We keep hearing the same complaint from shipyards and tank builders: long fillet and butt seams are still welded by hand, and the beads wander. I want a small magnetic carriage that drives along steel plate, follows an upright plate beside it, and carries an ordinary MIG/MAG torch with a pendulum weaver. It takes torches 12.7 to 38 mm thick, 1.5 kg with their share of hose. Travel runs from 50 to 1,500 mm/min against 140 N of hose drag. The weave is up to 30 degrees each way at up to 14 degrees a second. The welder needs 45 mm of torch adjustment across the seam and 45 in height, tilt from upright to 45 degrees, and a few degrees of lead.

It must grip the plate with 500 N and come free with one hand. One person carries it, so 12 kg at most without the torch. Keep it within 370 mm long and 300 high, so it works between stiffeners, and let the belly clear 4 mm tacks. The plate may be at 100 °C, with spatter and grinding dust everywhere. It runs on 100 to 240 V mains, nominally 230, and 30 W. The torch must be insulated from the carriage. If it bumps into something at either end, travel and arc must stop, and it must still be able to back away.

We'd make 1,500 a year, with parts and assembly under 1,300 euros. We build welding equipment, with our own machining and sheet-metal shop. There is money for seven dedicated moulds or dies, no more, and assembly is two people at benches with hand tools.

**Design reasoning**

**What the wheels have to grip**

The drag sets the running gear. With 500 N of magnet and about 12.4 kg of carriage, torch and hose, the wheels press on the plate with 500 + 122 = 622 N. At an assumed friction of 0.3 that gives 187 N of traction. If only one axle drives, half of it is left, 93 N, and the 140 N hose wins. Without the magnet, even four driven wheels give only 37 N. So both axles drive, and the magnet is part of the drive.

I use 50 mm wheels with FKM tyres, because the plate is hot. A No. 15 chain of 82 links joins two 16-tooth sprockets. I set the wheelbase by the chain: (82 − 16) × 4.7625 / 2 = 157.2 mm, so it closes without a tensioner. A worn chain is replaced. The second axle's half of the drag puts 70 × 25 / 12.2 = 143 N into it, to be checked against the maker's working load.

The gear motor is 116 mm long without its shaft, and the body has 113 mm inside across the travel. So the motor lies along the travel and a worm turns the corner. The motor runs at 5,600 rpm, its planetary head is 49:1 and the two-start worm is 11:1: 10.4 rpm, or 1,630 mm/min on a 157 mm circumference. The drive is rated at 3.9 N m on the axle, which is 3.9 / 0.025 = 156 N. With about 0.55 efficiency in the worm, the gearhead shaft gives 3.9 / (11 × 0.55) = 0.65 N m, well within a 23 W motor at 114 rpm. The worm is hardened and polished, the wheel bronze.

The worm box rides on the axle in two bushes. Only a 6 mm pin in a slot of the deck stops it turning, so it needs no alignment to the body. A 4 mm dowel ties the worm wheel to the axle. At the 6.5 N m peak each shear face carries 6.5 / 0.012 = 540 N, or 43 MPa.

**Holding on and letting go**

An electromagnet would take its power from the 30 W and drop its hold in a power cut. I use three neodymium blocks of 50 x 30 x 8 in a steel yoke, in a grade made for heat. Their pull, 500 N with the tyres loaded, is an estimate still to be tested.

To release, a crank of 9 mm radius swings through 60 degrees and lifts the yoke 9 mm. At the start the arm is 9 × cos 30° = 7.8 mm, so the torque is 3.9 N m, or 35 N at the end of a 110 mm lever. With friction and detents I expect about 55 N. Two ball plungers in grooves of the lever shaft hold both positions. The yoke slides on two sleeves, one on each side of the pull, and the flanges of their bolts set the gap. The sole under the magnets is stainless and flush with the belly.

**Where the torch stands**

A torch at one end of the carriage would exaggerate every steering error. Mine stands 2.5 mm from the middle, between two guide rollers 176 mm apart, and sees nearly the average of the two. The control box takes the rear of the deck, the lever and handle the right end. That leaves the left end for the slides, with the weaver reaching forward beside the body.

The price of this is length. The left end switch needs a 33 mm extension to meet an obstacle before the slides do.

The weave shaft lies along the travel, so the nozzle swings across the joint on a 100 mm arm. With 1.5 kg taken at the nozzle, the shaft needs 1.5 × 9.81 × 0.1 = 1.5 N m, against 2 N m rated. Pushed 30 mm out for a fillet, it needs 1.5 × 9.81 × 0.13 = 1.9 N m. That is too close for a guess: it must be measured, and a stronger drive fitted if it passes 2. A stepper drives it through a 10.6:1 planetary head and a 30:1 worm, 318:1 in all. The worm's thrust, 2 / 0.015 = 133 N, goes into its own two bearings and not into the gearhead's shaft. An inductive sensor finds the middle of the swing.

Each hand slide has two 8 mm rods and a ball screw of 2 mm lead, with 50 mm of travel. A ball screw doesn't lock: 40 N of head turns it with 40 × 2 / 2π = 13 N mm. Set screws on the rods and a wave washer under each knob provide the drag.

The clamp has two vee jaws. A 3 mm phenolic plate and two phenolic bushes insulate it from the seat.

**What the volume pays for**

Milling the body from solid would start with a 210 x 120 x 80 block, 5.4 kg of aluminium, most of it chips. At 1,500 a year and 1,300 euros a carriage I die-cast it in A380 and machine only the seats and holes. The front cover and slide knobs are cast too. The handle foot and slide bracket are sawn from extrusions, and the tyres are moulded onto their hubs. That makes six dedicated tools.

Most of the rest suits our own shop. Boxes, arms and most covers are laser-cut and bent, so they keep to one thickness and need bend reliefs. Blocks are milled with tool-radius corners. Shafts, rollers and spacers are turned. A copper shield faces the weld. Motors, bearings, plain bushes, chain, ball screws, switches and the power supply are bought.

**Wiring and stopping**

One cable brings mains and the torch trigger to the panel. A 24 V, 1.25 A supply feeds one board, and a ten-pole loop cable runs to the weaver. Each plug on the board has a different number of poles, so no two leads can be swapped.

The end switches are normally closed. While one is open, or its lead is broken, logic outside the controller blocks travel toward that end and the torch relay. Travel away stays free.

The start/stop button cuts the drives and the torch relay without the controller, but it springs back. So a red emergency stop stands beside it, which latches and opens the 24 V of the same circuit with its own contact. Turning it free starts nothing.

**Assembly and service**

The worm drive, magnet, slides, weaver and control box are built on the bench. The body gets the block for lever and handle, then the worm drive. The axles are then pushed through sprockets and worm wheel, pinned, and the chain is closed. Wheels, lever, magnet and covers follow, then the control box, handle, slides, weaver and guide arms. From below, with the covers off, the chain can be changed and the worm wheel's dowel drawn by its thread. The control cover lifts off with its leads still plugged in.

**Check against the brief**

- Mass: met so far, 10.9 kg without the torch. The changes below must stay within the 12 − 10.9 = 1.1 kg left, to be weighed.
- Length: met, 181 + 148 = 329 mm over the end switches.
- Height: met, 255.5 mm at the handle; the loop cable reaches about 270 with the head raised. The torch's own handle can stand higher.
- Belly clearance: met, 5.5 mm, about 5 with the tyres loaded. The rollers hang lower and must be raised over tacks.
- Speed: the gearing gives 1,630 mm/min at 114 rpm. Whether the motor keeps the 105 rpm for 1,500 against 140 N must be read from its load curve; steadiness at 50 to be tested.
- Pull: 156 N from the drive, before the tyres' rolling resistance. That margin over 140 N is thin, so the pull, and the grip on hot, dusty plate, are to be tested. If the tyres take more than the 16 N left, the drive must be rated higher.
- Upright plate: two rollers follow it; whether the carriage keeps to it is to be tested.
- Magnet: 500 N and one-hand release to be tested. About 80 N should remain when lifted, which is felt on picking the carriage up.
- Weave: 14 degrees a second ask 14 / 360 × 60 × 318 = 742 rpm of the stepper, to be checked on its torque curve; 30 degrees each way met. With the cross slide drawn right back, the weave shaft stands 159 − 25 − 73 = 61 mm in front of the heat shield, and the nozzle of an upright torch swings 100 × sin 30° + 7.5 × cos 30° = 56.5 mm toward it. With the weaver 50 mm nearer, the nozzle would meet the shield after about 17 degrees with the slide in the middle. The guide arms reach out as far as the weaver needs. With the slide drawn back and the torch at 45 degrees, the handle of the torch drawn here passes the carrying handle at about 6 mm in full swing; with lead as well it can touch, and must then be turned in the clamp. The supply isn't sized for weaving above 750 mm/min. Do you need that? It takes a larger supply and perhaps more than 30 W.
- Adjustment across: met, 50 mm.
- Adjustment in height: met, 47.5 mm at a fixed clamping. The slide has 50 mm, and an upright torch meets the plate 2 mm above the bottom: 50 − 2 − 0.5 = 47.5 mm, where the 0.5 is what the loaded tyres give. With the weaver 15 mm lower, only 32.5 mm would be left. A torch at 45 degrees is pushed 30 mm out through the jaws. With 15 mm of wire it then reaches the root from (130 + 15) × cos 45° = 102.5 mm, and the shaft comes down to 98.
- Tilt and lead: met, 0 to 45 degrees and 5 each way.
- Torch sizes: met, 12.7 to 38 mm.
- Torch insulation: provided, to be tested on every carriage.
- Supply: 100 to 240 V met by the bought unit. The load while weaving is estimated at 0.95 A × 24 V = 23 W, or about 27 W from the mains at 85 percent efficiency. At full speed the travel can take its whole 1 A: 1.05 A × 24 V = 25 W, or about 30 W. So the 30 W are to be tested, and the travel's current limit lowered if they are passed.
- Stop at obstacles: missed. Each end has one button, 32 mm behind the middle and 16 mm above the plate. It feels a plate that stands across the path, but misses an obstacle that reaches only the weaver or a roller. What has to be worked out is a bumper bar at each end, across body and weaver, that works the switch wherever it is struck, within the 370 − 329 = 41 mm left. Its outer part must move with the guide arm, to cover the roller and yet clear the upright plate.
- 100 °C plate: tyres and magnets are chosen for it; the whole carriage is to be tested.
- Spatter and dust: still open. The cross slide has a cover, but the vertical slide's rods and ball screw are bare; a cover must be worked out and tried in grinding dust.
- Tools: met, six of seven.
- Assembly: whether two people manage 1,500 a year isn't shown; a first build must be timed.
- Cost: not costed; that must be done against the 1,300 euros before release. The cast body, the bent sheet and the bought drives serve it.

Two more weak spots remain. There is no brake; whether the gearing alone holds the carriage on a slope is to be tested. If it doesn't, the worm must have one start and the planetary head half the ratio, and the hold be tested again; behind the motor there is no room for a brake. And the grip stands at the right end, so the carriage hangs tilted when carried; it must move over the centre of mass, clear of the torch. That point has to be found by weighing, and a post worked out that leaves room for the hand between weaver and panel.

The bumper bars, the moved grip, the vertical slide's cover and the one-start worm, should it be needed, aren't in the model that follows. They hold up the release; the larger supply waits for your answer.

design.py (build123d, millimetres) builds the pieces and their assembly, and ends with product, the parts list, where each made piece names the folder of its shop programs. Its other words: bodies: what moves as one, the first standing still; joins: how the copies of a body hold; joints: a tree, each at 0 in the pose drawn; stops: copies that meet at the end of a range; loops: pins that close a linkage; couples: gears, screws, belts and cables; followers: pushed along until they touch; rolls: how it runs on the floor; cables: drawn only; order: each copy with the way it comes from, and how far; show: about six seconds of the product at work; along: threaded on before the wire is fixed; seat: steadied by a rider; yearly: how many are made in a year; spec: the ratings, loads, sizes and flows of such a product; drives: what moves each axis; tools: tool points with their payload; unit: two parts of one bought reducer or screw. Part 1 of 4:

FILE: design.py
"""Magnetic four-wheel welding carriage with a pendulum weaver. X is travel, +Y is the torch side, Z is up."""

import math
from functools import cache

from build123d import *


UP, DOWN, RIGHT, LEFT, FRONT, BACK = (0, 0, 1), (0, 0, -1), (1, 0, 0), (-1, 0, 0), (0, 1, 0), (0, -1, 0)
SIDES = (-1, 1)
ON_BASE = (Align.CENTER, Align.CENTER, Align.MIN)
PITCH = {3: 0.5, 4: 0.7, 5: 0.8, 6: 1, 8: 1.25, 10: 1.5}  # metric coarse threads
CLEARANCE_HOLE = {3: 3.4, 4: 4.5, 5: 5.5, 6: 6.6, 8: 8.5}
COUNTERSINK = {3: 6.8, 4: 9, 5: 11.2}  # for ISO 10642 heads
DRILL_POINT = 0.3  # height of a 118 degree point, in diameters

# Running gear
WHEEL_D, WHEEL_W, WHEEL_Y = 50, 20, 63  # WHEEL_Y: the inner face
HUB_D, HUB_WEB, HUB_RECESS = 42, 10, 34
CHAIN_PITCH, CHAIN_LINKS, SPROCKET_TEETH = 4.7625, 82, 16  # ANSI No. 15 chain
CHAIN_Y, CHAIN_ROLLER, CHAIN_INSIDE, CHAIN_PLATE, CHAIN_HEIGHT = -43.5, 2.48, 2.4, 0.6, 4.3
SPROCKET_D, SPROCKET_W, SPROCKET_HUB_D, SPROCKET_HUB_L, SPROCKET_PIN = 26.4, 2.1, 18, 10, 7
AXLE_X, AXLE_Z = (CHAIN_LINKS - SPROCKET_TEETH) * CHAIN_PITCH / 4, WHEEL_D / 2
AXLE_D, JOURNAL_D, BEARING_Y, AXLE_END = 12, 10, 49.9, 85  # the bearings leave 0.2 of end play
SUPPORT_T, SHOULDER_EDGE = 1.2, 0.1  # a hardened support ring, DIN 988, gives each 6200 bearing its 16 mm abutment
AXLE_SHOULDER, SPACER_Y = BEARING_Y - SUPPORT_T, BEARING_Y + 9
WHEEL_KEY, KEY_Y, KEY_SEAT = (3, 8), 68, 1.8  # DIN 6885 key 3 x 3 x 8
RUNNING, PRESS = 0.04, 0.02  # what a shaft lacks in a plain bearing, and a reamed hole round a hardened pin

# Die-cast body
GROUND_CLEARANCE, BOTTOM_T = 5.5, 2
RIM_Z = GROUND_CLEARANCE + BOTTOM_T
PARTING_Z = RIM_Z - 0.5
BODY_X, BODY_Y, CAST_STOCK = 105, 59, 1  # machined ends and bearing faces, and what the casting has more
DECK_SEAT, SEAT_STOCK = ((-103.5, -71), (-36.5, 19)), 0.5  # the deck is faced under the extension plate, and so are the guides' bosses
WALL, DRAFT, CORE_DRAFT, BLEND = 3.5, 1, 1.5, 1
DECK_Z, DECK_T, DECK_REAR = 80, 4, -38
REAR_SHELF_Z, SHELF_Z = 46, 55
LEFT_SHELF, RIGHT_SHELF = (-58, 44), (68.5, -1.5)  # inner corners of the two front shelves
SLOPE_TOP, SLOPE_FOOT, SLOPE_LEFT = 24, 59, (-74, -60)
PILASTER_X, PILASTER_Y, END_BOSS_X, END_BOSS_Y = (57, 97.5), 52.2, 98.3, (35.5, 48.5)
RIB_X, RIB_W = 30, 11
RETAINER_T, RETAINER_SIZE, RETAINER_SCREWS = 3, (42, 34), [(-15.5, -12), (15.5, 12)]
BOTTOM_SCREWS = [(sx * x, sy * y) for x, y in ((101, 39), (RIB_X, 55.3)) for sx in SIDES for sy in SIDES]
GREASE_HOLES, GREASE_HOLE_D = [(1, 35), (20, 35)], 4.5  # square to the slope, they point at the crank's slot and its bush
SLOPE_FALL = (DECK_Z - SHELF_Z) / (SLOPE_FOOT - SLOPE_TOP)
OUT_OF_SLOPE = tuple(Vector(0, SLOPE_FALL, 1).normalized())
END_PANELS, END_PANEL_W, END_PANEL_DEEP, KEY_HOLE_D = (-30, -19.5, -9), 7.5, 1.2, 7  # between the right end's ribs; key holes in the left end
SHELF_SCREW = (-RIB_X, -55.3)  # holds the rear of the control box
WIRE_HOLE, WIRE_HOLE_D, LEAD_HOLE_D = (74, -24), 14, 8
LEAD_CLIPS, CLIP_DROP = [(-14, -27), (42, -27)], 2.8  # under the deck, they keep the left switch's leads off the chain

# Travel drive
TRAVEL_GEAR = dict(module=1.25, starts=2, worm_d=22, teeth=22, backlash=0.12)
WORM_Y, WORM_L, WHEEL_FACE, WHEEL_HUB_D, WHEEL_L, WHEEL_PIN = -10, 20, 8, 20, 27.8, 9.5
BOX_LEFT, BOX_RIGHT, BOX_HALF, BOX_ROOM, BOX_BOTTOM = -19.4, 23.6, 21, 15, 9  # from the axle and the worm
CEILING_Z, DECK_BOSS = DECK_Z - DECK_T, 6
BOX_TOP, BOX_STEP, BOX_POCKET_R, WORM_SEAT = CEILING_Z - 1, (-9, CEILING_Z - DECK_BOSS - 1), 16, WORM_L / 2 + 1
MOTOR_D, GEARHEAD_L, MOTOR_L, ENCODER_L, MOTOR_PCD, MOTOR_SHAFT = 42, 44, 58, 14, 30, 8
MOTOR_PILOT, MOTOR_SCREW_SUNK, END_PLAY = 2.5, 4, 0.1
TORQUE_PIN, TORQUE_PIN_AT, TORQUE_PIN_SUNK, PULL_PIN = 6, (-7, 3), 5.5, 4  # the box rides on the axle; only this pin, in a slot of the deck, holds it back
SIDE_COVER_SCREWS = [(-7, 70.5), (18, 70.5), (19.5, 15)]  # from the axle, and height
SIDE_COVER_NOTCH = (-12, BOX_STEP[1])  # clears the boss of the deck's front dowel
UNDER_COVER_SCREWS, UNDER_COVER_T = [(-AXLE_X + s * 11, WORM_Y - 18) for s in SIDES], 1

# Magnet and its lever
SOLE_T, SOLE_FLANGE, SOLE_SCREW = 0.8, (3, 14, 9), (10, 5)  # the flanges' shoulder, half their top, and their height up the yoke
MAGNET_AT, MAGNET_GAP, MAGNET_LIFT = (7, 20), GROUND_CLEARANCE + SOLE_T, 9  # switched on, the sole lies flush with the bottom cover
YOKE, MAGNET_BLOCK, MAGNET_COUNT, MAGNET_SPACING, MAGNET_SEAT = (96, 50, 12), (30, 50, 8), 3, 31.5, 1
YOKE_REBATE, MAGNET_PULL = (11, 6), 500  # the rebate lets the yoke rise beside the travel motor
YOKE_SCREW_X, BRACKET_PLATE, BRACKET_BAR, POST_W, POST_TOP = 33, 12, 15, 10, 64.5
GUIDE_X, GUIDE_SEAT, GUIDE_D, GUIDE_L, GUIDE_PLAY = 56, 45, 8, 28, 0.2  # flanged sleeves, one on each side of the pull
GUIDE_FLANGE, GUIDE_BORE, GUIDE_SPOT_FACE, EAR_W, EAR_L = (13, 2.5), 5.2, 14, 12, GUIDE_L - MAGNET_LIFT - 1
BLOCK_X, BLOCK_Y, BLOCK_TOP = (70, 103), (0, 59), 88
BLOCK_SCREWS = [(76, 7), (94, 7), (86, 15), (86, 46)]
PIVOT_Y, PIVOT_Z, LEVER_ON, LEVER_SWING = 28.5, 63, 33, 60
CRANK_R, CRANK_PIN, CRANK_T, CRANK_W, CRANK_SQUARE = MAGNET_LIFT, 6, 10, 13.5, 7
CRANK_X, SQUARE_L, SQUARE_PLAY = MAGNET_AT[0] + POST_W / 2 + 0.3, CRANK_T + 0.2, 0.1  # the play comes off the shaft's square
WEB_X, WEB_WALL, WEB_BUSH_L, SHAFT_HOLE_D = (24, 31), 4, 8, 13  # the lever shaft's inner bearing, beside the crank
DRUM_D, DRUM_X, DRUM_PLAY, LEVER_SHAFT_D = 14, (72, BLOCK_X[1] - 0.2), 0.5, 10
HOLDER_T, HOLDER_Y, HOLDER_SCREWS, STOP_R, STOP_PIN = 6, 6, [(13, 62), (13, 81), (52, 81)], 16, 4
LEVER_HUB_X, LEVER_HUB_T, LEVER_HUB_R = BLOCK_X[1] + HOLDER_T + 1.2, 6, 12.5
LEVER_L, LEVER_W, LEVER_T, LEVER_TAB, LEVER_SCREWS = 110, 25, 2.5, 9.5, (25, 45)
PLUNGER_X, PLUNGER_L, PLUNGER_BALL, PLUNGER_GAP = (95, 77), 30, 4.5, 0.25
DETENT_D, DETENT_DEEP = 4, 1.5  # round grooves along the hardened drum: both balls seat, however far apart they stand
DETENT_R = (DRUM_D + DETENT_D) / 2 - DETENT_DEEP

# Handle
HANDLE_X, HANDLE_TOP, GRIP_D, GRIP_BORE, GRIP_END, GRIP_SPIGOT = 86, 255, 25, 15, -59, 20
UPRIGHT_Y, UPRIGHT_T, FOOT_T, FOOT_REAR, GUSSET = 37, 10, 12, 1, (10, 28)
HANDLE_HOLES = [(HANDLE_X + s * 6, y) for y in (7, 19) for s in SIDES]
HANDLE_SCREWS = [HANDLE_HOLES[0], HANDLE_HOLES[3]]
UPRIGHT_HOLES = [(5, 212), (-5, 194)]

# End switches, guide arms and rollers
LIMIT_Y, LIMIT_Z, LIMIT_H, LIMIT_T, LIMIT_SCREW_Y, LIMIT_SEAT, LIMIT_STROKE = -32, 16, 20, 19, 44, 3, 3
LIMIT_REACH, LIMIT_EXTENSION = 24, 33  # pressed home, the buttons still stand before the eye bolt and the slides
ARM_Z, ARM_T, ARM_W, ARM_REAR, ARM_TAB_Y, ARM_TAB_X = 39, 3, 22, -82, 177, 75
ARM_SCREW_Y, ARM_TRAVEL, ARM_HEAD, ARM_NOTCH, SLOT_PLAY = 45, (-25, 32), (8, 55), 2, 0.4
ROLLER_X, ROLLER_Y, ROLLER_Z, ROLLER_D, ROLLER_TOP_D, ROLLER_H = 88, 210, 2, 40, 32, 9
ROLLER_TRAVEL, ROLLER_SCREW_X, ROLLER_SCREW_Z = (-19 - ROLLER_Z, 16 - ROLLER_Z), 6.5, 35
ROLLER_FOOT_Z, ROLLER_BRACKET_W, ROLLER_BRACKET_T, ROLLER_PIN_HEAD = 13, 26, 4, (0.4, 2.5)

# Front cover and heat shield
COVER_Y, COVER_Z, COVER_X, COVER_WALL = (60.5, 97), (9, 55), 104.5, 2.5
COVER_NOTCH, COVER_KNEE, COVER_SHOULDER, COVER_WEB = 47, 36, 63, 66.5
COVER_KNEE_R, COVER_BLEND, COVER_CORNER = 10, 6, 2
SHUT_OFF = 3  # draft of the cover's open ends and underside, where core and cavity shut on each other
SPACER_L, SHIELD_SCREW_Z = 5, 28
SHIELD_T, SHIELD_Z, SHIELD_NOTCH, SHIELD_WING = 1.5, (10, 46), 42.5, (75, 103.5)

# Control box
SHEET, CLINCH_HOLE = 1.5, 4.2  # self-clinching nuts and standoffs, M3
CASE_X, CASE_Y, CASE_FLOOR, WELL_X, WELL_Y, WELL_Z = (-43.5, 109.5), (-82, -13), 55, 45, -60, 8
PANEL_Z, PANEL_SLOPE, CASE_GAP = 133, 6, 0.3
TOGGLE_AT, START_AT, EMERGENCY_AT, DIAL_AT, SELECTOR_AT = (10.5, 16), (33.5, 16), (60, 19), (90, 21), (84, 51)  # on the panel: x, and up the slope
POWER_SOCKET, WEAVER_SOCKET, SOCKET_PITCH = (-24, 19), (-24, 50.5), 25
WINDOW_AT, WINDOW, DIGITS_AT, DIGITS = (20, 50), (38, 24, 1), (20, 53), (33, 14)
LAMPS = [(20 + 6.5 * k, 41.5) for k in range(-2, 3)]
DISPLAY_SCREWS, LEGEND_SCREWS, LEGEND_CORNERS = [(-3, 45), (48, 45)], [(102.5, 9), (102.5, 60)], [(-1, 7), (-3, 63)]
LEGEND_X, LEGEND_B, LEGEND_T = (-7, 108), (3, 67), 1
REAR_SCREWS = [(x, z) for x in (CASE_X[0] + 8, WELL_X - 8) for z in (22, 40)]
FRONT_SCREW = (CASE_X[0] + 8, 120)
CASE_SCREWS = [(CASE_X[0] + 9, -26), (CASE_X[1] - 17.5, -26)]
BOARD_SIZE, BOARD_T, BOARD_Z, BOARD_Y = (76, 88), 1.6, 58, -74
BOARD_HOLES = [(s * x, y) for s in SIDES for x, y in ((26, -40), (33.5, 18))]
BOARD_PLUGS = {"supply": (-22, 11), "ends": (-7, 11), "trigger": (27.25, 39), "travel": (-16, 21), "weaver": (16, 20), "display": (-13.75, 31), "panel": (10, 29)}
SUPPLY_SIZE, SUPPLY_AT, SUPPLY_HOLES, SUPPLY_PLATE_Y = (76, 51), (64, 90), (69, 44), -42.5  # its board keeps 6 from the box and the plate
SUPPLY_FOOT, SUPPLY_FOOT_SCREWS = 25, [(60, -62), (95, -62)]  # the screws stand 10 from the supply
EARTH_STUD, COVER_STUD = (-55, 92), (-12, 100)
MUDGUARD_X, DISPLAY_Z, TOGGLE_PIVOT = -107, -11.5, 5

# Slides
EXTENSION_X, EXTENSION_Y, EXTENSION_T = (-134, -72), (DECK_REAR, 32), 8
EXTENSION_NOTCH = (-113, 18)  # in the plate and in the bracket's foot: nothing stands on this corner
EXTENSION_SCREWS, BRACKET_TOP_SCREW, BRACKET_UNDER_SCREWS = [(-97, -26), (-79, -26)], (-114.5, -22), [(-121, 0), (-121, 22)]
EXTENSION_DOWELS, EXTENSION_DOWEL, DOWEL_OUT = [(-88, -26), (-96.5, 12.5)], (6, 14), 4.5  # they take the head's yaw
DOWEL_SLOT, DOWEL_DEEP = (8, 6.03), DOWEL_OUT + 0.7  # the front dowel stands in a slot that points at the rear one, so their distance may stray
CROSS_AT = (-124, 10, 138)  # middle of the cross base's back
SLIDE_TRAVEL, SLIDE_W, SLIDE_DEEP, SLIDE_BACK, CHEEK_T = 50, 44, 23, 6, 7
NUT_L, NUT_W, SCREW_OUT, ROD_D, ROD_SPAN, ROD_SEAT = 28, 48, 15, 8, 14, 4
SLIDE_IN = (SLIDE_TRAVEL + NUT_L) / 2
SLIDE_OUT = SLIDE_IN + CHEEK_T
SCREW_GAP, VERTICAL_SET = 17.5, -7  # between the two screws; the vertical slide as set
BASE_HOLES, BASE_HOLE_SPAN, END_SCREWS = (-16, 16), 12, [(SLIDE_BACK / 2, s * 18.5) for s in SIDES]
BALL_LEAD, BALL_NUT, BALL_NUT_SEAT = 2, (14, 20), 14.04  # bonded in with retaining compound
KNOB_D, KNOB_RIM, KNOB_HUB_D, KNOB_H, KNOB_BORE, KNOB_PIN, KNOB_FLUTES, KNOB_LAND = 40, 13, 18, 32, 19, 8, 10, 2
BRACKET_TOP, BRACKET_T, BRACKET_WEB, BRACKET_JOG, BRACKET_FOOT = 175, 5, 6, 113, (-109, 32)
WEAVER_PLATE_T, WEAVER_PLATE_Z, WEAVER_PLATE_Y, WEAVER_PLATE_TOP = 5, (98, 134), (-9, 140, 194), 155

# Weaver: its own frame has X along the shaft, Y to the front of the box and Z to its lid
WEAVE_AT, WEAVER_TILT, WEAVE_SWING = (-86, 159, 116), 23, 30  # so far out, an upright torch swings clear of the heat shield
WEAVER_W, WEAVER_Y, LID_Z, HOOD_Z = 50, (-54, 41), 100.5, 24.5
GEAR_CASE_Z, GEAR_ROOM_D, GEAR_ROOM_X = (-24, 32), 34, -15
CASE_CHIN, CASE_THROAT = 26.5, (-34.5, 16)  # level faces that pass over the guide arm and over the front cover
GEAR_CASE_X = WEAVER_W / 2 - SHEET
WEAVE_GEAR = dict(module=1, starts=1, worm_d=14, teeth=30, backlash=0.06)
WEAVE_SHAFT_D, WEAVE_PIN_X, WEAVE_SHAFT_END, WEAVE_WORM_L = 12, -9.5, 43, 16
STEPPER_FLANGE, STEPPER_HOLES, STEPPER_S = (44, 56, 3), (32, 45), 35
CAP_D, CAP_T, CAP_PCD = 48, 3, 41
VANE_R, VANE_BACK_R, VANE_FLAT, VANE_T = 15, 12.5, 12, 8
SENSOR_ANGLE, SENSOR_R, SENSOR_L = 60, VANE_R + 0.8, 30  # the vane's edge passes the sensor in mid swing
SENSOR_SPOT_FACE, SENSOR_SEAT = 8, 18.5  # its thread starts on a face square to it, this far from its tip
WEAVER_SCREWS = {4: [(10, 11), (10, -11)], 5: [(27, 11), (27, -5)]}  # in front of the shaft and above it
LID_SCREWS, LID_PLUG_Y = [(0, 34.5), (-18, -46), (18, -46)], -5
HOOD_SCREW, HOOD_REAR_SCREW, HOOD_SEAM_SCREW, HOOD_TIE = (30, 28), (-35, 28), (-31, 73), (33, 86)

# Torch clamp: its frame has X along the shaft and Z up the torch
WORK_ANGLE, WORK_RANGE, LEAD_RANGE = 30, (0, 45), 5
TORCH_X = 2.5
CLAMP_HUB_X, CLAMP_HUB_D, CLAMP_NECK_D, CLAMP_PIN_X = (-56.5, -44.5, -37.5), 40, 18, -50.5
HUB_FLATS, HUB_FLATS_AT = 36, 45  # a spanner holds the hub while the work angle screw is turned
CLAMP_DROP = 26  # the jaws stand this far down the torch: 8 clear of the earthed work angle screw, and the torch slides 30 further out for a fillet
WORK_STOP_R, WORK_STOP_PIN, BUSH_D, BUSH_FLANGE = 14, 5, 9, (20, 3)
SEAT_T, SEAT_H, SEAT_END, INSULATOR_T = 4, 26, 25, 3
CLAMP_STUD, STUD_SUNK = 65, 10  # long enough for the largest torch
JAW_HALF, JAW_H, JAW_BACK, VEE_DEPTH, POST_SPAN, CLAMP_SCREW_X, LARGEST_TORCH = 27, 24, 19, 6, 22, 13, 38
NECK_D, TORCH_R, NECK_RISE, NECK_RADIUS, TORCH_BEND, TORCH_SWUNG = 16, 100, 15, 25, 70, 42  # the torch that is held
VEE_APEX = NECK_D / 2 / math.sin(math.radians(60))
JAW_FACE = VEE_APEX - VEE_DEPTH

WEAVER = Location(WEAVE_AT, (WEAVER_TILT, 0, 0))
TORCH = Location((TORCH_X, *WEAVE_AT[1:]), (WORK_ANGLE, 0, 0))
PANEL = Location((0, CASE_Y[0], PANEL_Z), (PANEL_SLOPE, 0, 0))


def at(point, up=UP, x=None):
    """A place whose z axis points along up."""
    return Location(Plane(origin=point, z_dir=up, x_dir=x))


def spot(frame, x, y, z):
    return tuple((frame * Pos(x, y, z)).position)


def way(frame, direction):
    return tuple((frame * Pos(*direction)).position - frame.position)


def polar(radius, degrees):
    return radius * math.cos(math.radians(degrees)), radius * math.sin(math.radians(degrees))


def outline(points, radius=0):
    """A sketch through corner points; a third number rounds that corner."""
    with BuildSketch() as sketch:
        with BuildLine():
            Polyline(*[p[:2] for p in points], close=True)
        make_face()
        for p in points:
            if r := p[2] if len(p) > 2 else radius:
                fillet(sketch.vertices().sort_by_distance((*p[:2], 0))[0], r)
    return sketch.sketch


def between(x, y, radius=0):
    return outline([(x[0], y[0]), (x[1], y[0]), (x[1], y[1]), (x[0], y[1])], radius)


def folded(points, t, radius=None):
    """The section of a bent sheet, t thick, about a middle line through points; the inner radius is t."""
    radius = radius or t
    corners = [Vector(*p) for p in points]
    normals = [(b - a).normalized().rotate(Axis.Z, 90) for a, b in zip(corners, corners[1:])]
    flanks = []
    for side in SIDES:
        flank = []
        for k, corner in enumerate(corners):
            before, after = normals[max(k - 1, 0)], normals[min(k, len(normals) - 1)]
            p = corner + (before + after) * (side * t / 2 / (1 + before.dot(after)))
            turn = before.cross(after).Z * side
            flank.append((p.X, p.Y, 0 if abs(turn) < 1e-6 else radius if turn > 0 else radius + t))
        flanks.append(flank)
    return outline(flanks[0] + flanks[1][::-1])


def along_x(sketch, x0, x1, mode=Mode.ADD):
    """Extrudes a sketch drawn in y and z."""
    extrude(Plane.YZ.offset(x0) * sketch, x1 - x0, dir=RIGHT, mode=mode)


def along_y(sketch, y0, y1, mode=Mode.ADD):
    """Extrudes a sketch drawn in x and z."""
    extrude(Plane.XZ.offset(-y0) * sketch, y1 - y0, dir=FRONT, mode=mode)


def along_z(sketch, z0, z1, mode=Mode.ADD):
    extrude(Plane.XY.offset(z0) * sketch, z1 - z0, dir=UP, mode=mode)


def turned(profile, mode=Mode.ADD):
    """Revolves (radius, z) points about z."""
    revolve(Plane.XZ * outline(profile), Axis.Z, mode=mode)


def tube(outer, bore, z0, z1, edge=0.3):
    """The profile of a ring or, without a bore, of a pin, with its edges broken."""
    r, b = outer / 2, bore / 2
    inside = [(b + edge, z1), (b, z1 - edge), (b, z0 + edge), (b + edge, z0)] if bore else [(0, z1), (0, z0)]
    return [(r - edge, z0), (r, z0 + edge), (r, z1 - edge), (r - edge, z1), *inside]


def drafted(sketch, z0, z1, degrees, blend=0):
    """A solid that narrows from z0 to z1; with a negative angle it widens. The edges of its narrow end are blended."""
    with BuildPart() as solid:
        face = (Plane.XY.offset(z0) * sketch).face()
        extrude(face if face.normal_at().Z > 0 else -face, z1 - z0, taper=degrees)
        if blend:
            fillet(solid.edges().group_by(Axis.Z)[-(degrees > 0)], blend)
    return solid.part


@cache
def hole_tool(profile):
    with BuildPart() as tool:
        turned([(0, 0), *profile, (0, profile[-1][1])] if profile[-1][0] else [(0, 0), *profile])
    return tool.part


def sink(points, out, profile):
    with Locations(*[at(p, out) for p in points]):
        add(hole_tool(tuple(profile)), mode=Mode.SUBTRACT)


def bored(points, out, d, depth, lead=0):
    """Holes with a flat end; out is the way that their mouths face."""
    sink(points, out, ([(d / 2 + lead, 0), (d / 2, -lead)] if lead else [(d / 2, 0)]) + [(d / 2, -depth)])


def drilled(points, out, d, depth):
    sink(points, out, [(d / 2, 0), (d / 2, -depth), (0, -depth - DRILL_POINT * d)])


def tapped(points, out, size, depth):
    """Blind threads, drilled two pitches deeper."""
    core, end = round(size - PITCH[size], 2), depth + 2 * PITCH[size]
    sink(points, out, [(size / 2, 0), (size / 2, -depth), (core / 2, -depth), (core / 2, -end), (0, -end - DRILL_POINT * core)])


def passed(points, out, size, depth):
    bored(points, out, CLEARANCE_HOLE[size], depth)


def countersunk(points, out, size, depth):
    head, hole = COUNTERSINK[size] / 2, CLEARANCE_HOLE[size] / 2
    sink(points, out, [(head, 0), (hole, hole - head), (hole, -depth)])


def counterbored(points, out, size, head_d, head_depth, depth):
    hole = CLEARANCE_HOLE[size] / 2
    sink(points, out, [(head_d / 2, 0), (head_d / 2, -head_depth), (hole, -head_depth), (hole, -depth)])


def slot(a, b, width):
    with BuildSketch() as sketch:
        SlotCenterPoint(((a[0] + b[0]) / 2, (a[1] + b[1]) / 2), b, width)
    return sketch.sketch


def arc_slot(centre, radius, start, end, pin):
    """A slot with play at its sides, whose ends stop the pin at both angles."""
    short = math.degrees(SLOT_PLAY / 2 / radius)
    with BuildSketch() as sketch:
        with BuildLine(mode=Mode.PRIVATE):
            middle = CenterArc(centre, radius, start + short, end - start - 2 * short)
        SlotArc(middle, pin + SLOT_PLAY)
    return sketch.sketch


# ---------------------------------------------------------------- worm gears


def lead_angle(gear):
    return math.degrees(math.asin(gear["starts"] * gear["module"] / gear["worm_d"]))


def axial_pitch(gear):
    return math.pi * gear["module"] / math.cos(math.radians(lead_angle(gear)))


def wheel_r(gear):
    return gear["teeth"] * axial_pitch(gear) / math.pi / 2


def centre_distance(gear):
    return wheel_r(gear) + gear["worm_d"] / 2


PRESSURE_ANGLE, WHEEL_ADDENDUM, WORM_DEDENDUM = 20, 1.25, 1.45  # depths in modules: long wheel teeth keep two pairs in mesh
WORM_Z, WEAVE_WORM_Y = AXLE_Z + centre_distance(TRAVEL_GEAR), -centre_distance(WEAVE_GEAR)


def groove_root(gear):
    """Radius and width of the floor of a worm's groove."""
    deep = WORM_DEDENDUM * gear["module"]
    return gear["worm_d"] / 2 - deep, axial_pitch(gear) / 2 - 2 * deep * math.tan(math.radians(PRESSURE_ANGLE))


def cut_worm(gear, length):
    """Right-hand grooves over length about z = 0; one of them passes through +x there."""
    root, floor = groove_root(gear)
    top, lead = gear["worm_d"] / 2 + gear["module"] + 0.2, axial_pitch(gear) * gear["starts"]
    mouth = floor / 2 + (top - root) * math.tan(math.radians(PRESSURE_ANGLE))
    section = Plane.XZ * outline([(root, -floor / 2), (top, -mouth), (top, mouth), (root, floor / 2)])
    one_turn = Solid.sweep(section.face(), Wire.combine([Edge.make_helix(lead, lead, root)])[0], is_frenet=True)
    reach = math.ceil(length / 2 / axial_pitch(gear) + 0.5)
    for k in range(-reach - gear["starts"], reach + 1):
        add(Pos(0, 0, k * axial_pitch(gear)) * one_turn, mode=Mode.SUBTRACT)


def throat(gear, z):
    """How far the teeth rise round the worm at z beside the wheel's middle plane. The hob is the worm's twin, larger by the tip clearance."""
    r = gear["worm_d"] / 2 + 0.25 * gear["module"]
    return r - math.sqrt(r ** 2 - z ** 2)


def wheel_tip(gear, z):
    """The tips are hollowed a third as much as the roots."""
    return wheel_r(gear) + WHEEL_ADDENDUM * gear["module"] + throat(gear, z) / 3


def wheel_section(gear, z):
    """Involute teeth in the section at z, shifted by the throat and turned by the helix."""
    r, teeth, helix, shift = wheel_r(gear), gear["teeth"], math.radians(lead_angle(gear)), throat(gear, z)
    pressure = math.atan(math.tan(math.radians(PRESSURE_ANGLE)) / math.cos(helix))
    base, root, tip = r * math.cos(pressure), r - 1.25 * gear["module"] + shift, wheel_tip(gear, z)

    def half(radius):
        roll = math.acos(min(base / radius, 1))
        return math.degrees(math.pi / 2 / teeth + (shift * math.tan(pressure) - gear["backlash"] / 2) / r + math.tan(pressure) - pressure - math.tan(roll) + roll)

    radii, edges = [root + (tip - root) * k / 5 for k in range(6)], []
    for k in range(teeth):
        mid, gap = k * 360 / teeth + math.degrees(z * math.tan(helix) / r), 180 / teeth
        rise, fall = ([Vector(*polar(q, mid + s * half(q)), z) for q in radii] for s in SIDES)
        edges += [Edge.make_spline(rise), Edge.make_three_point_arc(rise[-1], (*polar(tip, mid), z), fall[-1]), Edge.make_spline(fall[::-1]),
                  Edge.make_three_point_arc(fall[0], (*polar(root, mid + gap), z), (*polar(root, mid + 2 * gap - half(root)), z))]
    return Face(Wire(edges))


def toothed(gear, face):
    """A throated right-hand worm wheel about z = 0, where a tooth points along +x. Its teeth wrap the worm and bear on it along lines."""
    with BuildPart() as wheel:
        loft([wheel_section(gear, face * k / 4) for k in range(-2, 3)])
    return wheel.part


# ---------------------------------------------------------------- body and covers


def body_steps(inset):
    """What the die takes off the plain block: the shelves and the slope, moved in by inset."""
    far, top = 140, DECK_Z + 1
    steps = [
        drafted(between((-far, far), (-far, DECK_REAR + inset), 3), REAR_SHELF_Z - inset, top, -CORE_DRAFT, BLEND),
        drafted(between((RIGHT_SHELF[0] - inset, far), (RIGHT_SHELF[1] - inset, far), 3 + inset), SHELF_Z - inset, top, -CORE_DRAFT, BLEND),
        drafted(between((-far, LEFT_SHELF[0] + inset), (LEFT_SHELF[1] - inset, far), 3 + inset), SHELF_Z - inset, top, -CORE_DRAFT, BLEND),
    ]
    run, drop = (SLOPE_FOOT - SLOPE_TOP) / (DECK_Z - SHELF_Z), 1.23 * inset
    with BuildPart() as slope:
        loft([Plane.XY.offset(z - drop) * between((x - inset / 2, HANDLE_X), (SLOPE_TOP + run * (DECK_Z - z), far))
              for z, x in ((SHELF_Z - 2, SLOPE_LEFT[1]), (DECK_Z + 4, SLOPE_LEFT[0]))])
    return steps + [slope.part]


YOKE_Z = MAGNET_GAP + MAGNET_BLOCK[2] - MAGNET_SEAT
YOKE_TOP = YOKE_Z + YOKE[2]
BAR_TOP = YOKE_TOP + BRACKET_BAR
GUIDES, GUIDE_FOOT = [(MAGNET_AT[0] + s * GUIDE_X, MAGNET_AT[1]) for s in SIDES], GUIDE_SEAT - GUIDE_FLANGE[1] - GUIDE_L


@cache
def body_outside():
    x, y = BODY_X + CAST_STOCK, BODY_Y + CAST_STOCK
    with BuildPart() as outside:
        add(drafted(between((-x, x), (-y, y), 3), PARTING_Z, DECK_Z, DRAFT, BLEND))
        for step in body_steps(0):
            add(step, mode=Mode.SUBTRACT)
        for y in END_PANELS:
            panel = between((BODY_X - END_PANEL_DEEP, 120), (y - END_PANEL_W / 2, y + END_PANEL_W / 2), 1.5)
            add(drafted(panel, SHELF_Z, DECK_Z + 1, -DRAFT, BLEND), mode=Mode.SUBTRACT)
        add(drafted(between(*DECK_SEAT, 3), DECK_Z, DECK_Z + SEAT_STOCK, 10 * DRAFT))
    return outside.part


@cache
def body_room():
    """The drive cavity."""
    x, y, far = BODY_X - WALL, BODY_Y + CAST_STOCK - WALL, 140
    with BuildPart() as room:
        add(drafted(between((-x, x), (-y, y), 3), PARTING_Z, CEILING_Z, CORE_DRAFT, BLEND))
        for step in body_steps(WALL):
            add(step, mode=Mode.SUBTRACT)
        for sx in SIDES:
            for sy in SIDES:
                for xs, ys in ((PILASTER_X, (PILASTER_Y, far)), ((RIB_X - RIB_W / 2, RIB_X + RIB_W / 2), (PILASTER_Y, far)), ((END_BOSS_X, far), END_BOSS_Y)):
                    pad = between([sx * v for v in xs], [sy * v for v in ys], 2)  # the wall is thicker at bearings and threads
                    add(drafted(pad, PARTING_Z, CEILING_Z, -CORE_DRAFT), mode=Mode.SUBTRACT)
        with Locations(*[(x, y, CEILING_Z - DECK_BOSS) for x, y in CASE_SCREWS + EXTENSION_SCREWS + EXTENSION_DOWELS]):
            Cone(5, 5.4, DECK_BOSS, align=ON_BASE, mode=Mode.SUBTRACT)  # bosses under the deck's screws and dowels
        with Locations(*[(x, y, CEILING_Z - DECK_BOSS) for x, y in EXTENSION_SCREWS + EXTENSION_DOWELS]):
            Cone(1.9, 1.5, DECK_BOSS + 1, align=ON_BASE)  # cored
        rib = drafted(slot(*[(s * (GUIDE_FLANGE[0] - WALL) / 2, 0) for s in SIDES], WALL), 0, CEILING_Z - GUIDE_SEAT + SEAT_STOCK, -DRAFT)
        with Locations(*[(x, y, GUIDE_SEAT - SEAT_STOCK) for x, y in GUIDES]):
            Cone(4.2, 4.8, CEILING_Z - GUIDE_SEAT + SEAT_STOCK, align=ON_BASE, mode=Mode.SUBTRACT)  # bosses of the magnet's guides
            for a in (45, 135):
                add(rib, rotation=(0, 0, a), mode=Mode.SUBTRACT)  # crossed ribs stiffen them and widen their seats
            Cone(1.9, 1.5, 10, align=ON_BASE)  # cored for the thread
        reach = LEVER_SHAFT_D / 2 + 1 + WEB_WALL
        add(drafted(between(WEB_X, (PIVOT_Y - reach, far), 2), PIVOT_Z - reach, CEILING_Z, -CORE_DRAFT, BLEND), mode=Mode.SUBTRACT)
    return room.part


BEARING_SPOTS = [(sx * AXLE_X, sy * BODY_Y, AXLE_Z) for sy in SIDES for sx in SIDES]
END_FACE_TOP, SIDE_FACE_TOP = 52, 43
TORQUE_SLOT = Pos(TORQUE_PIN_AT[0] - AXLE_X, TORQUE_PIN_AT[1] + WORM_Y) * slot((0, -1.5), (0, 1.5), TORQUE_PIN + 0.06)


@cache
def body_casting():
    with BuildPart() as casting:
        add(body_outside())
        add(body_room(), mode=Mode.SUBTRACT)
    return casting.part


@cache
def make_body():
    with BuildPart() as body:
        add(body_casting())
        split(bisect_by=Plane.XY.offset(RIM_Z))
        along_z(between(*DECK_SEAT), DECK_Z, DECK_Z + 1, Mode.SUBTRACT)
        for s in SIDES:
            along_x(between((-70, 70), (0, END_FACE_TOP)), *sorted((s * BODY_X, s * 120)), Mode.SUBTRACT)  # seats of arms and switches
            along_y(between((-120, 120), (0, SIDE_FACE_TOP)), *sorted((s * BODY_Y, s * 70)), Mode.SUBTRACT)  # seats of retaining plates
            bored([(sx * AXLE_X, s * BODY_Y, AXLE_Z) for sx in SIDES], (0, s, 0), 30, 11, 0.5)  # 6200 bearings
            bored([(sx * AXLE_X + x, s * BODY_Y, AXLE_Z - s * z) for sx in SIDES for x, z in RETAINER_SCREWS], (0, s, 0), 3, 10)
            bored([(s * BODY_X, k * LIMIT_SCREW_Y, LIMIT_Z) for k in SIDES], (s, 0, 0), 4, 12)
            bored([(s * BODY_X, LIMIT_Y, LIMIT_Z)], (s, 0, 0), LEAD_HOLE_D, 8)  # the switch's leads
            for k in SIDES:
                bored([(s * BODY_X, k * ARM_SCREW_Y, ARM_Z)], (s, 0, 0), 6 if s == k == 1 else 5, 12)
        bored([(s * RIB_X, BODY_Y, SHIELD_SCREW_Z) for s in SIDES], FRONT, 6, 11)
        tapped([(x, y, RIM_Z) for x, y in BOTTOM_SCREWS], DOWN, 3, 8)
        bored([(x, y, DECK_Z) for x, y in EXTENSION_SCREWS], UP, 5, DECK_T + DECK_BOSS)
        bored([(x, y, DECK_Z) for x, y in EXTENSION_DOWELS], UP, EXTENSION_DOWEL[0] - PRESS, DECK_T + DECK_BOSS)
        along_z(TORQUE_SLOT, CEILING_Z - 1, DECK_Z, Mode.SUBTRACT)
        bored([(-BODY_X - CAST_STOCK, WORM_Y + y, WORM_Z + z) for y, z in MOTOR_HOLES if z > 0], LEFT, KEY_HOLE_D, 8)
        passed([(x, y, SHELF_Z) for x, y in BLOCK_SCREWS], UP, 5, WALL)
        bored([(x, y, DECK_Z) for x, y in CASE_SCREWS], UP, 4, DECK_T + DECK_BOSS)
        bored([(*WIRE_HOLE, DECK_Z)], UP, WIRE_HOLE_D, DECK_T, 0.5)
        tapped([(*SHELF_SCREW, REAR_SHELF_Z)], UP, 4, 8)
        bored([(x, y, DECK_Z - SLOPE_FALL * (y - SLOPE_TOP)) for x, y in GREASE_HOLES], OUT_OF_SLOPE, GREASE_HOLE_D, WALL + 1)
        bored([(x, y, GUIDE_SEAT - SEAT_STOCK) for x, y in GUIDES], DOWN, GUIDE_SPOT_FACE, SEAT_STOCK)
        tapped([(x, y, GUIDE_SEAT) for x, y in GUIDES], DOWN, 5, 11)
        bored([(BLOCK_X[0], PIVOT_Y, PIVOT_Z)], RIGHT, SHAFT_HOLE_D, BLOCK_X[0] - GUIDES[1][0] + 8)
        bored([(WEB_X[1] + 1, PIVOT_Y, PIVOT_Z)], RIGHT, 12, WEB_X[1] - WEB_X[0] + 2)  # wrapped bush 10 x 12
    return body.part


def cover_notch(inset, degrees):
    """What lies between the cover's two wheel housings, whose flanks and fronts are moved in by inset."""
    lean = (COVER_SHOULDER - COVER_NOTCH) / (COVER_Z[1] - COVER_KNEE)
    x, knee, floor, front = COVER_NOTCH + inset, COVER_KNEE - 0.37 * inset, COVER_WEB - COVER_Y[0] - inset, COVER_Y[1] - COVER_Y[0] - inset
    housing = outline([(-x, -20), (-x, knee, COVER_KNEE_R - inset), (-x - lean * (80 - knee), 80), (-140, 80), (-140, -20)])
    with BuildPart() as notch:
        along_z(between((-120, 0), (-5, 65)), floor, front + 1)
        add(drafted(housing, floor, front, degrees, COVER_BLEND - inset), mode=Mode.SUBTRACT)
        mirror(about=Plane.YZ)
        if not inset:
            fillet([e for e in notch.edges().group_by(Axis.Z)[0] if -5 < e.center().Y < 65], BLEND)
    return notch.part


@cache
def cover_outside():
    """Drawn along the pull: x, height, and z from the back face to the front."""
    deep, (low, high) = COVER_Y[1] - COVER_Y[0], COVER_Z
    with BuildPart() as outside:
        add(drafted(between((-COVER_X, COVER_X), (low, high + 10)), 0, deep, SHUT_OFF))
        along_x(outline([(0, 0), (high, 0), (high - deep * math.tan(math.radians(DRAFT)), deep), (0, deep)]), -COVER_X, COVER_X, Mode.INTERSECT)
        fillet(outside.edges().filter_by_position(Axis.Z, 1, deep - 1), COVER_CORNER)
        fillet(outside.edges().group_by(Axis.Z)[-1], BLEND)
        add(cover_notch(0, DRAFT), mode=Mode.SUBTRACT)
    return outside.part


@cache
def cover_room():
    deep = COVER_Y[1] - COVER_Y[0] - COVER_WALL
    with BuildPart() as room:
        add(drafted(between((-COVER_X - 10, COVER_X + 10), (0, COVER_Z[1] - COVER_WALL), 3), 0, deep, CORE_DRAFT, BLEND))
        add(cover_notch(COVER_WALL, CORE_DRAFT), mode=Mode.SUBTRACT)
    return room.part


def make_front_cover():
    with BuildPart() as cover:
        add(cover_outside())
        add(cover_room(), mode=Mode.SUBTRACT)
        passed([(s * RIB_X, SHIELD_SCREW_Z, COVER_WEB - COVER_Y[0]) for s in SIDES], UP, 6, COVER_WALL)
    return cover.part


def make_cover_spacer():
    with BuildPart() as spacer:
        turned(tube(12, CLEARANCE_HOLE[6], 0, SPACER_L))
    return spacer.part


def make_heat_shield():
    y = COVER_WEB + SPACER_L + SHIELD_T / 2
    half = [(SHIELD_NOTCH, y), (SHIELD_NOTCH, SHIELD_WING[1]), SHIELD_WING]
    with BuildPart() as shield:
        along_z(folded([(-x, v) for x, v in half[::-1]] + half, SHIELD_T), *SHIELD_Z)
        along_y(between((-SHIELD_WING[0], SHIELD_WING[0]), SHIELD_Z, 4), 0, 120, Mode.INTERSECT)
        passed([(s * RIB_X, y + SHIELD_T / 2, SHIELD_SCREW_Z) for s in SIDES], FRONT, 6, SHIELD_T)
    return shield.part


def make_bottom_cover():
    (x, y), (length, width, _) = MAGNET_AT, YOKE
    with BuildPart() as cover:
        along_z(between((-BODY_X + 0.1, BODY_X - 0.1), (-BODY_Y - 0.5, BODY_Y + 0.5), 3), 0, BOTTOM_T)
        along_z(between((x - length / 2 - 2, x + length / 2 + 2), (y - width / 2 - 1, y + width / 2 + 1), 1), 0, BOTTOM_T, Mode.SUBTRACT)
        countersunk([(x, y, 0) for x, y in BOTTOM_SCREWS], DOWN, 3, BOTTOM_T)
        bored([(x, y, 0) for x, y in UNDER_COVER_SCREWS], DOWN, 7, BOTTOM_T)
    return cover.part


# ---------------------------------------------------------------- running gear


def make_retaining_plate():
    with BuildPart() as plate:
        with BuildSketch():
            RectangleRounded(*RETAINER_SIZE, 4)
            Circle(12, mode=Mode.SUBTRACT)
        extrude(amount=RETAINER_T)
        countersunk([(*p, RETAINER_T) for p in RETAINER_SCREWS], UP, 3, RETAINER_T)
    return plate.part


def make_axle():
    """Both axles are alike and have both pin holes."""
    r, j = (AXLE_D - RUNNING) / 2, JOURNAL_D / 2
    half = [(r, AXLE_SHOULDER - SHOULDER_EDGE), (r - SHOULDER_EDGE, AXLE_SHOULDER), (j, AXLE_SHOULDER), (j, AXLE_END - 1), (j - 1, AXLE_END), (0, AXLE_END)]
    size, length = WHEEL_KEY
    with BuildPart() as axle:
        turned([(q, -z) for q, z in half[::-1]] + half)
        for s in SIDES:
            along_x(slot((0, s * KEY_Y - (length - size) / 2), (0, s * KEY_Y + (length - size) / 2), size), j - KEY_SEAT, j, Mode.SUBTRACT)
        bored([(AXLE_D / 2, 0, CHAIN_Y + SPROCKET_PIN)], RIGHT, 2.5, AXLE_D)
        bored([(AXLE_D / 2, 0, WORM_Y - WHEEL_PIN)], RIGHT, PULL_PIN - PRESS, AXLE_D)
    return axle.part


HUB_KEYWAY = JOURNAL_D / 2 + 1.4


def make_wheel_hub():
    r, b, c = HUB_D / 2, JOURNAL_D / 2, HUB_RECESS / 2
    with BuildPart() as hub:
        turned([(b + 0.3, 0), (r, 0), (r, WHEEL_W), (c + 0.5, WHEEL_W), (c, WHEEL_W - 0.5), (c, HUB_WEB), (b, HUB_WEB), (b, 0.3)])
        along_z(between((0, HUB_KEYWAY), (-WHEEL_KEY[0] / 2, WHEEL_KEY[0] / 2)), 0, HUB_WEB, Mode.SUBTRACT)
    return hub.part


def make_tyre():
    r = WHEEL_D / 2
    with BuildPart() as tyre:
        turned([(HUB_D / 2, 0), (r, 0, 1), (r, WHEEL_W, 1), (HUB_D / 2, WHEEL_W)])
    return tyre.part


def make_wheel_spacer():
    with BuildPart() as spacer:
        turned(tube(15, JOURNAL_D + 0.1, 0, WHEEL_Y - SPACER_Y))
    return spacer.part


SPROCKET_R = CHAIN_PITCH / 2 / math.sin(math.pi / SPROCKET_TEETH)


def sprocket_blank():
    r, h, b, w = SPROCKET_D / 2, SPROCKET_HUB_D / 2, AXLE_D / 2, SPROCKET_W / 2
    return [(b + 0.3, -w), (r, -w), (r, w), (h, w), (h, SPROCKET_HUB_L - 0.3), (h - 0.3, SPROCKET_HUB_L), (b + 0.3, SPROCKET_HUB_L), (b, SPROCKET_HUB_L - 0.3), (b, 0.3 - w)]


def make_sprocket():
    seat, flank = CHAIN_ROLLER / 2 + 0.06, 28
    foot, run = polar(seat, 90 + flank), polar(2.6, flank)
    with BuildPart() as sprocket:
        turned(sprocket_blank())
        with BuildSketch(Plane.XY.offset(-SPROCKET_W / 2)):
            with PolarLocations(SPROCKET_R, SPROCKET_TEETH):
                Circle(seat)
                add(outline([(foot[0], -foot[1]), (foot[0] + run[0], -foot[1] - run[1]), (foot[0] + run[0], foot[1] + run[1]), foot]))
        extrude(amount=SPROCKET_W, mode=Mode.SUBTRACT)
        bored([(SPROCKET_HUB_D / 2, 0, SPROCKET_PIN)], RIGHT, 2.5, SPROCKET_HUB_D)
    return sprocket.part


def make_chain():
    """No. 15 bush chain round both sprockets."""
    run, wrap, pins = (CHAIN_LINKS - SPROCKET_TEETH) // 2, SPROCKET_TEETH // 2, []
    for s in (1, -1):
        pins += [Vector(s * (k * CHAIN_PITCH - AXLE_X), s * SPROCKET_R) for k in range(run)]
        pins += [Vector(s * AXLE_X, 0) + Vector(*polar(SPROCKET_R, s * 90 - k * 180 / wrap)) for k in range(wrap)]
    links = [slot(tuple(p)[:2], tuple(q)[:2], CHAIN_HEIGHT) for p, q in zip(pins, pins[1:] + pins[:1])]
    inner, outer = CHAIN_INSIDE / 2 + CHAIN_PLATE, CHAIN_INSIDE / 2 + 2 * CHAIN_PLATE
    with BuildPart() as chain:
        with Locations(*pins):
            Cylinder(CHAIN_ROLLER / 2, 2 * outer + 1)
        for plates, z in ((links[::2], CHAIN_INSIDE / 2), (links[1::2], inner)):
            for low in (z, -z - CHAIN_PLATE):
                along_z(Sketch([p.face() for p in plates]), low, low + CHAIN_PLATE)
    return chain.part


# ---------------------------------------------------------------- travel drive

MOTOR_HOLES = [polar(MOTOR_PCD / 2, a) for a in (45, 135, 225, 315)]
WORM_KEY, WORM_KEY_SEAT, WORM_KEYWAY = (2, 16), 1.2, MOTOR_SHAFT / 2 + 1  # DIN 6885
WORM_BORE = 18.99  # M7 for both 698 bearings


def travel_worm_blank():
    r, b, half = TRAVEL_GEAR["worm_d"] / 2 + TRAVEL_GEAR["module"], MOTOR_SHAFT / 2, WORM_L / 2
    end = [(r, half - 1), (r - 4, half), (5.5, half), (5.5, WORM_SEAT), (b + 0.3, WORM_SEAT), (b, WORM_SEAT - 0.3)]
    return [(q, -z) for q, z in end[::-1]] + end


def make_travel_worm():
    with BuildPart() as worm:
        turned(travel_worm_blank())
        cut_worm(TRAVEL_GEAR, WORM_L)
        along_z(between((0, WORM_KEYWAY), (-WORM_KEY[0] / 2, WORM_KEY[0] / 2)), -WORM_SEAT, WORM_SEAT, Mode.SUBTRACT)
    return worm.part


def make_travel_worm_wheel():
    with BuildPart() as wheel:
        add(toothed(TRAVEL_GEAR, WHEEL_FACE))
        turned(tube(WHEEL_HUB_D, 0, -WHEEL_L / 2, WHEEL_L / 2))
        bored([(0, 0, WHEEL_L / 2)], UP, AXLE_D, WHEEL_L, 0.3)
        bored([(WHEEL_HUB_D / 2, 0, -WHEEL_PIN)], RIGHT, PULL_PIN, WHEEL_HUB_D)
    return wheel.part


def box_outline():
    return between((BOX_LEFT, BOX_RIGHT), (BOX_BOTTOM, BOX_TOP))

def make_worm_box():
    """About the axle and the worm's plane; heights are from the ground."""
    r, neck = BOX_POCKET_R, AXLE_Z + math.sqrt(BOX_POCKET_R ** 2 - WORM_SEAT ** 2)
    with BuildPart() as box:
        along_y(box_outline(), -BOX_HALF, BOX_ROOM)
        half = [(r, 0), (r, AXLE_Z + 6, 6), (WORM_SEAT + 0.3, neck + 1, 4.5), (WORM_SEAT + 0.3, WORM_Z + 14, 4.5)]
        along_y(outline(half + [(-p[0], *p[1:]) for p in half[::-1]]), -BOX_ROOM, BOX_ROOM, Mode.SUBTRACT)
        bored([(0, -BOX_ROOM, AXLE_Z)], FRONT, 14, BOX_HALF - BOX_ROOM)  # flanged bush 12 x 14
        bored([(BOX_RIGHT, 0, WORM_Z)], RIGHT, WORM_BORE, BOX_RIGHT + WORM_SEAT + 6, 0.5)
        bored([(BOX_LEFT, 0, WORM_Z)], LEFT, 14, 3)
        counterbored([(BOX_LEFT, y, WORM_Z + z) for y, z in MOTOR_HOLES], LEFT, 3, 6, MOTOR_SCREW_SUNK, BOX_RIGHT - BOX_LEFT)
        along_x(between((-BOX_HALF, BOX_STEP[0]), (BOX_STEP[1], BOX_TOP)), BOX_LEFT, BOX_RIGHT, Mode.SUBTRACT)  # clears the deck's bosses
        drilled([(*TORQUE_PIN_AT, BOX_TOP)], UP, TORQUE_PIN - PRESS, TORQUE_PIN_SUNK + 1)
        tapped([(x, BOX_ROOM, z) for x, z in SIDE_COVER_SCREWS], FRONT, 3, 7)
        tapped([(x + AXLE_X, y - WORM_Y, BOX_BOTTOM) for x, y in UNDER_COVER_SCREWS], DOWN, 3, 6)
    return box.part


def make_side_cover():
    with BuildPart() as cover:
        along_y(box_outline(), BOX_ROOM, BOX_HALF)
        along_y(between((BOX_LEFT - 5, SIDE_COVER_NOTCH[0]), (SIDE_COVER_NOTCH[1], BOX_TOP + 5), 1), BOX_ROOM, BOX_HALF, Mode.SUBTRACT)
        bored([(0, BOX_ROOM, AXLE_Z)], BACK, 14, BOX_HALF - BOX_ROOM)  # flanged bush 12 x 14
        countersunk([(x, BOX_HALF, z) for x, z in SIDE_COVER_SCREWS], FRONT, 3, BOX_HALF - BOX_ROOM)
    return cover.part


def make_under_cover():
    with BuildPart() as cover:
        along_z(between((BOX_LEFT, BOX_RIGHT), (-BOX_HALF - 2, BOX_HALF), 2), 0, UNDER_COVER_T)
        passed([(x + AXLE_X, y - WORM_Y, 0) for x, y in UNDER_COVER_SCREWS], DOWN, 3, UNDER_COVER_T)
    return cover.part


def make_bearing_spacer():
    with BuildPart() as spacer:
        turned(tube(18.9, 15, 0, BOX_RIGHT - WORM_SEAT - 6 - MOTOR_PILOT - END_PLAY))
    return spacer.part


def make_travel_motor():
    """Planetary gearhead, motor and encoder; the shaft points up from the face at z = 0."""
    r, joint, end = MOTOR_D / 2, -GEARHEAD_L, -GEARHEAD_L - MOTOR_L
    with BuildPart() as motor:
        turned([(0, -8), (4.1, -8), (4.1, MOTOR_PILOT), (9.47, MOTOR_PILOT), (9.47, 0), (r, 0), (r, joint), (r - 1, joint), (r - 1, end + 1), (r - 2, end),
                (r - 4, end), (r - 4, end - ENCODER_L, 1), (0, end - ENCODER_L)])
        bored([(x, y, 0) for x, y in MOTOR_HOLES], UP, 3, 8)
    return motor.part


def make_travel_motor_shaft():
    size, length = WORM_KEY
    with BuildPart() as shaft:
        turned(tube(MOTOR_SHAFT, 0, -7.5, BOX_RIGHT + WORM_SEAT + 6))
        along_x(slot((0, BOX_RIGHT - (length - size) / 2), (0, BOX_RIGHT + (length - size) / 2), size), MOTOR_SHAFT / 2 - WORM_KEY_SEAT, MOTOR_SHAFT, Mode.SUBTRACT)
    return shaft.part


# ---------------------------------------------------------------- magnet and lever

CRANK_ON = 180 + LEVER_SWING / 2
CRANK_PIN_AT = polar(CRANK_R, CRANK_ON)  # y and z from the pivot, magnet down
CRANK_SLOT, CRANK_SLOT_AT = (8, CRANK_PIN + 0.1), (0, PIVOT_Z + CRANK_PIN_AT[1])  # in the bracket's post
MAGNET_ROW = [(k - (MAGNET_COUNT - 1) / 2) * MAGNET_SPACING for k in range(MAGNET_COUNT)]
SOLE_SCREWS = [at((s * YOKE[0] / 2, k * SOLE_SCREW[0], YOKE_Z + SOLE_SCREW[1]), (s, 0, 0)) for s in SIDES for k in SIDES]


def make_magnet_yoke():
    """North and south poles face the plate in turn: 500 N at a gap of 5.8, as the tyres give 0.5, and 80 N when lifted. Heights are from the ground.."""
    length, width, height = YOKE
    with BuildPart() as yoke:
        with Locations((0, 0, YOKE_Z)):
            Box(length, width, height, align=ON_BASE)
            with Locations(*[(x, 0) for x in MAGNET_ROW]):
                Box(MAGNET_BLOCK[0] + 0.2, width, MAGNET_SEAT, align=ON_BASE, mode=Mode.SUBTRACT)
        along_x(between((-width / 2, YOKE_REBATE[0] - width / 2), (YOKE_TOP - YOKE_REBATE[1], YOKE_TOP)), -length / 2, length / 2, Mode.SUBTRACT)
        bored([(s * YOKE_SCREW_X, 0, YOKE_TOP) for s in SIDES], UP, 5, height)
        for place in SOLE_SCREWS:
            tapped([place.position], way(place, UP), 3, 6.5)
    return yoke.part


def make_magnet():
    with BuildPart() as magnet:
        Box(*MAGNET_BLOCK, align=ON_BASE)
    return magnet.part


def make_magnet_sole():
    """A non-magnetic guard under the magnets, which fills the bottom cover's opening.."""
    end, z, side, (shoulder, tip, top) = (YOKE[0] + SOLE_T) / 2, MAGNET_GAP - SOLE_T / 2, YOKE[1] / 2, SOLE_FLANGE
    half = [(side, 0), (side, YOKE_Z + shoulder), (tip, YOKE_Z + top)]
    with BuildPart() as sole:
        along_y(folded([(-end, YOKE_TOP), (-end, z), (end, z), (end, YOKE_TOP)], SOLE_T), -side, side)
        along_x(outline(half + [(-y, v) for y, v in half[::-1]]), -YOKE[0], YOKE[0], Mode.INTERSECT)
        for place in SOLE_SCREWS:
            passed([spot(place, 0, 0, SOLE_T)], way(place, UP), 3, SOLE_T)
    return sole.part


def bracket_outline():
    """The post stands over the middle of the yoke, with an ear for a guide on each side."""
    top, inner, outer = GUIDE_FOOT + EAR_L, GUIDE_X - EAR_W / 2, GUIDE_X + EAR_W / 2
    half = [(inner, YOKE_TOP), (inner, GUIDE_FOOT), (outer, GUIDE_FOOT), (outer, top), (inner - 1, top), (inner - 1 - (BAR_TOP - top), BAR_TOP),
            (POST_W / 2, BAR_TOP, 4), (POST_W / 2, POST_TOP)]
    return outline(half + [(-p[0], *p[1:]) for p in half[::-1]])


def make_magnet_bracket():
    """About the magnet's middle."""
    (y, z), (length, width) = CRANK_SLOT_AT, CRANK_SLOT
    with BuildPart() as bracket:
        along_y(bracket_outline(), -BRACKET_PLATE / 2, BRACKET_PLATE / 2)
        along_x(slot(*[(y + s * (length - width) / 2, z) for s in SIDES], width), -POST_W / 2, POST_W / 2, Mode.SUBTRACT)
        passed([(s * YOKE_SCREW_X, 0, BAR_TOP) for s in SIDES], UP, 5, BRACKET_BAR)
        bored([(s * GUIDE_X, 0, GUIDE_FOOT) for s in SIDES], DOWN, GUIDE_D + GUIDE_PLAY, EAR_L)
    return bracket.part


def make_guide_sleeve():
    """Its flange is drawn onto the spot-faced boss by a screw through it."""
    r, b, f, top = GUIDE_D / 2, GUIDE_BORE / 2, GUIDE_FLANGE[0] / 2, GUIDE_L + GUIDE_FLANGE[1]
    with BuildPart() as sleeve:
        turned([(b, 0), (r - 0.2, 0), (r, 0.2), (r, GUIDE_L), (f, GUIDE_L), (f, top - 0.2), (f - 0.2, top), (b, top)])
    return sleeve.part


def make_crank():
    """Its pin lies on +x.."""
    with BuildPart() as crank:
        with BuildSketch():
            add(slot((0, 0), (CRANK_R, 0), CRANK_W))
            Rectangle(CRANK_SQUARE, CRANK_SQUARE, mode=Mode.SUBTRACT)
        extrude(amount=CRANK_T)
        bored([(CRANK_R, 0, CRANK_T)], UP, CRANK_PIN - PRESS, CRANK_T)
    return crank.part


def make_holding_block():
    room = DRUM_D / 2 + DRUM_PLAY
    with BuildPart() as block:
        along_x(outline([(BLOCK_Y[0], SHELF_Z), (BLOCK_Y[1], SHELF_Z), (BLOCK_Y[1], BLOCK_TOP, 2), (BLOCK_Y[0], BLOCK_TOP, 2)]), *BLOCK_X)
        along_x(between((PIVOT_Y - room, PIVOT_Y + room), (SHELF_Z, PIVOT_Z + room)), *BLOCK_X, Mode.SUBTRACT)  # for the lever shaft
        tapped([(BLOCK_X[1], y, z) for y, z in HOLDER_SCREWS], RIGHT, 4, 9.5)
        tapped([(x, y, SHELF_Z) for x, y in BLOCK_SCREWS], DOWN, 5, 10)
        tapped([(x, y, BLOCK_TOP) for x, y in HANDLE_HOLES], UP, 6, 14.5)
        bored([(x, BLOCK_Y[1], PIVOT_Z) for x in PLUNGER_X], FRONT, 8, BLOCK_Y[1] - PIVOT_Y - room)
    return block.part


def make_shaft_holder():
    with BuildPart() as holder:
        along_x(between((HOLDER_Y, BLOCK_Y[1]), (SHELF_Z, BLOCK_TOP), 2), 0, HOLDER_T)
        bored([(0, PIVOT_Y, PIVOT_Z)], LEFT, 12, HOLDER_T)  # flanged bush 10 x 12
        along_x(arc_slot((PIVOT_Y, PIVOT_Z), STOP_R, 180 - LEVER_ON - LEVER_SWING, 180 - LEVER_ON, STOP_PIN), 0, HOLDER_T, Mode.SUBTRACT)
        countersunk([(HOLDER_T, y, z) for y, z in HOLDER_SCREWS], RIGHT, 4, HOLDER_T)
    return holder.part


HUB_PIN_X = LEVER_HUB_X + LEVER_HUB_T / 2
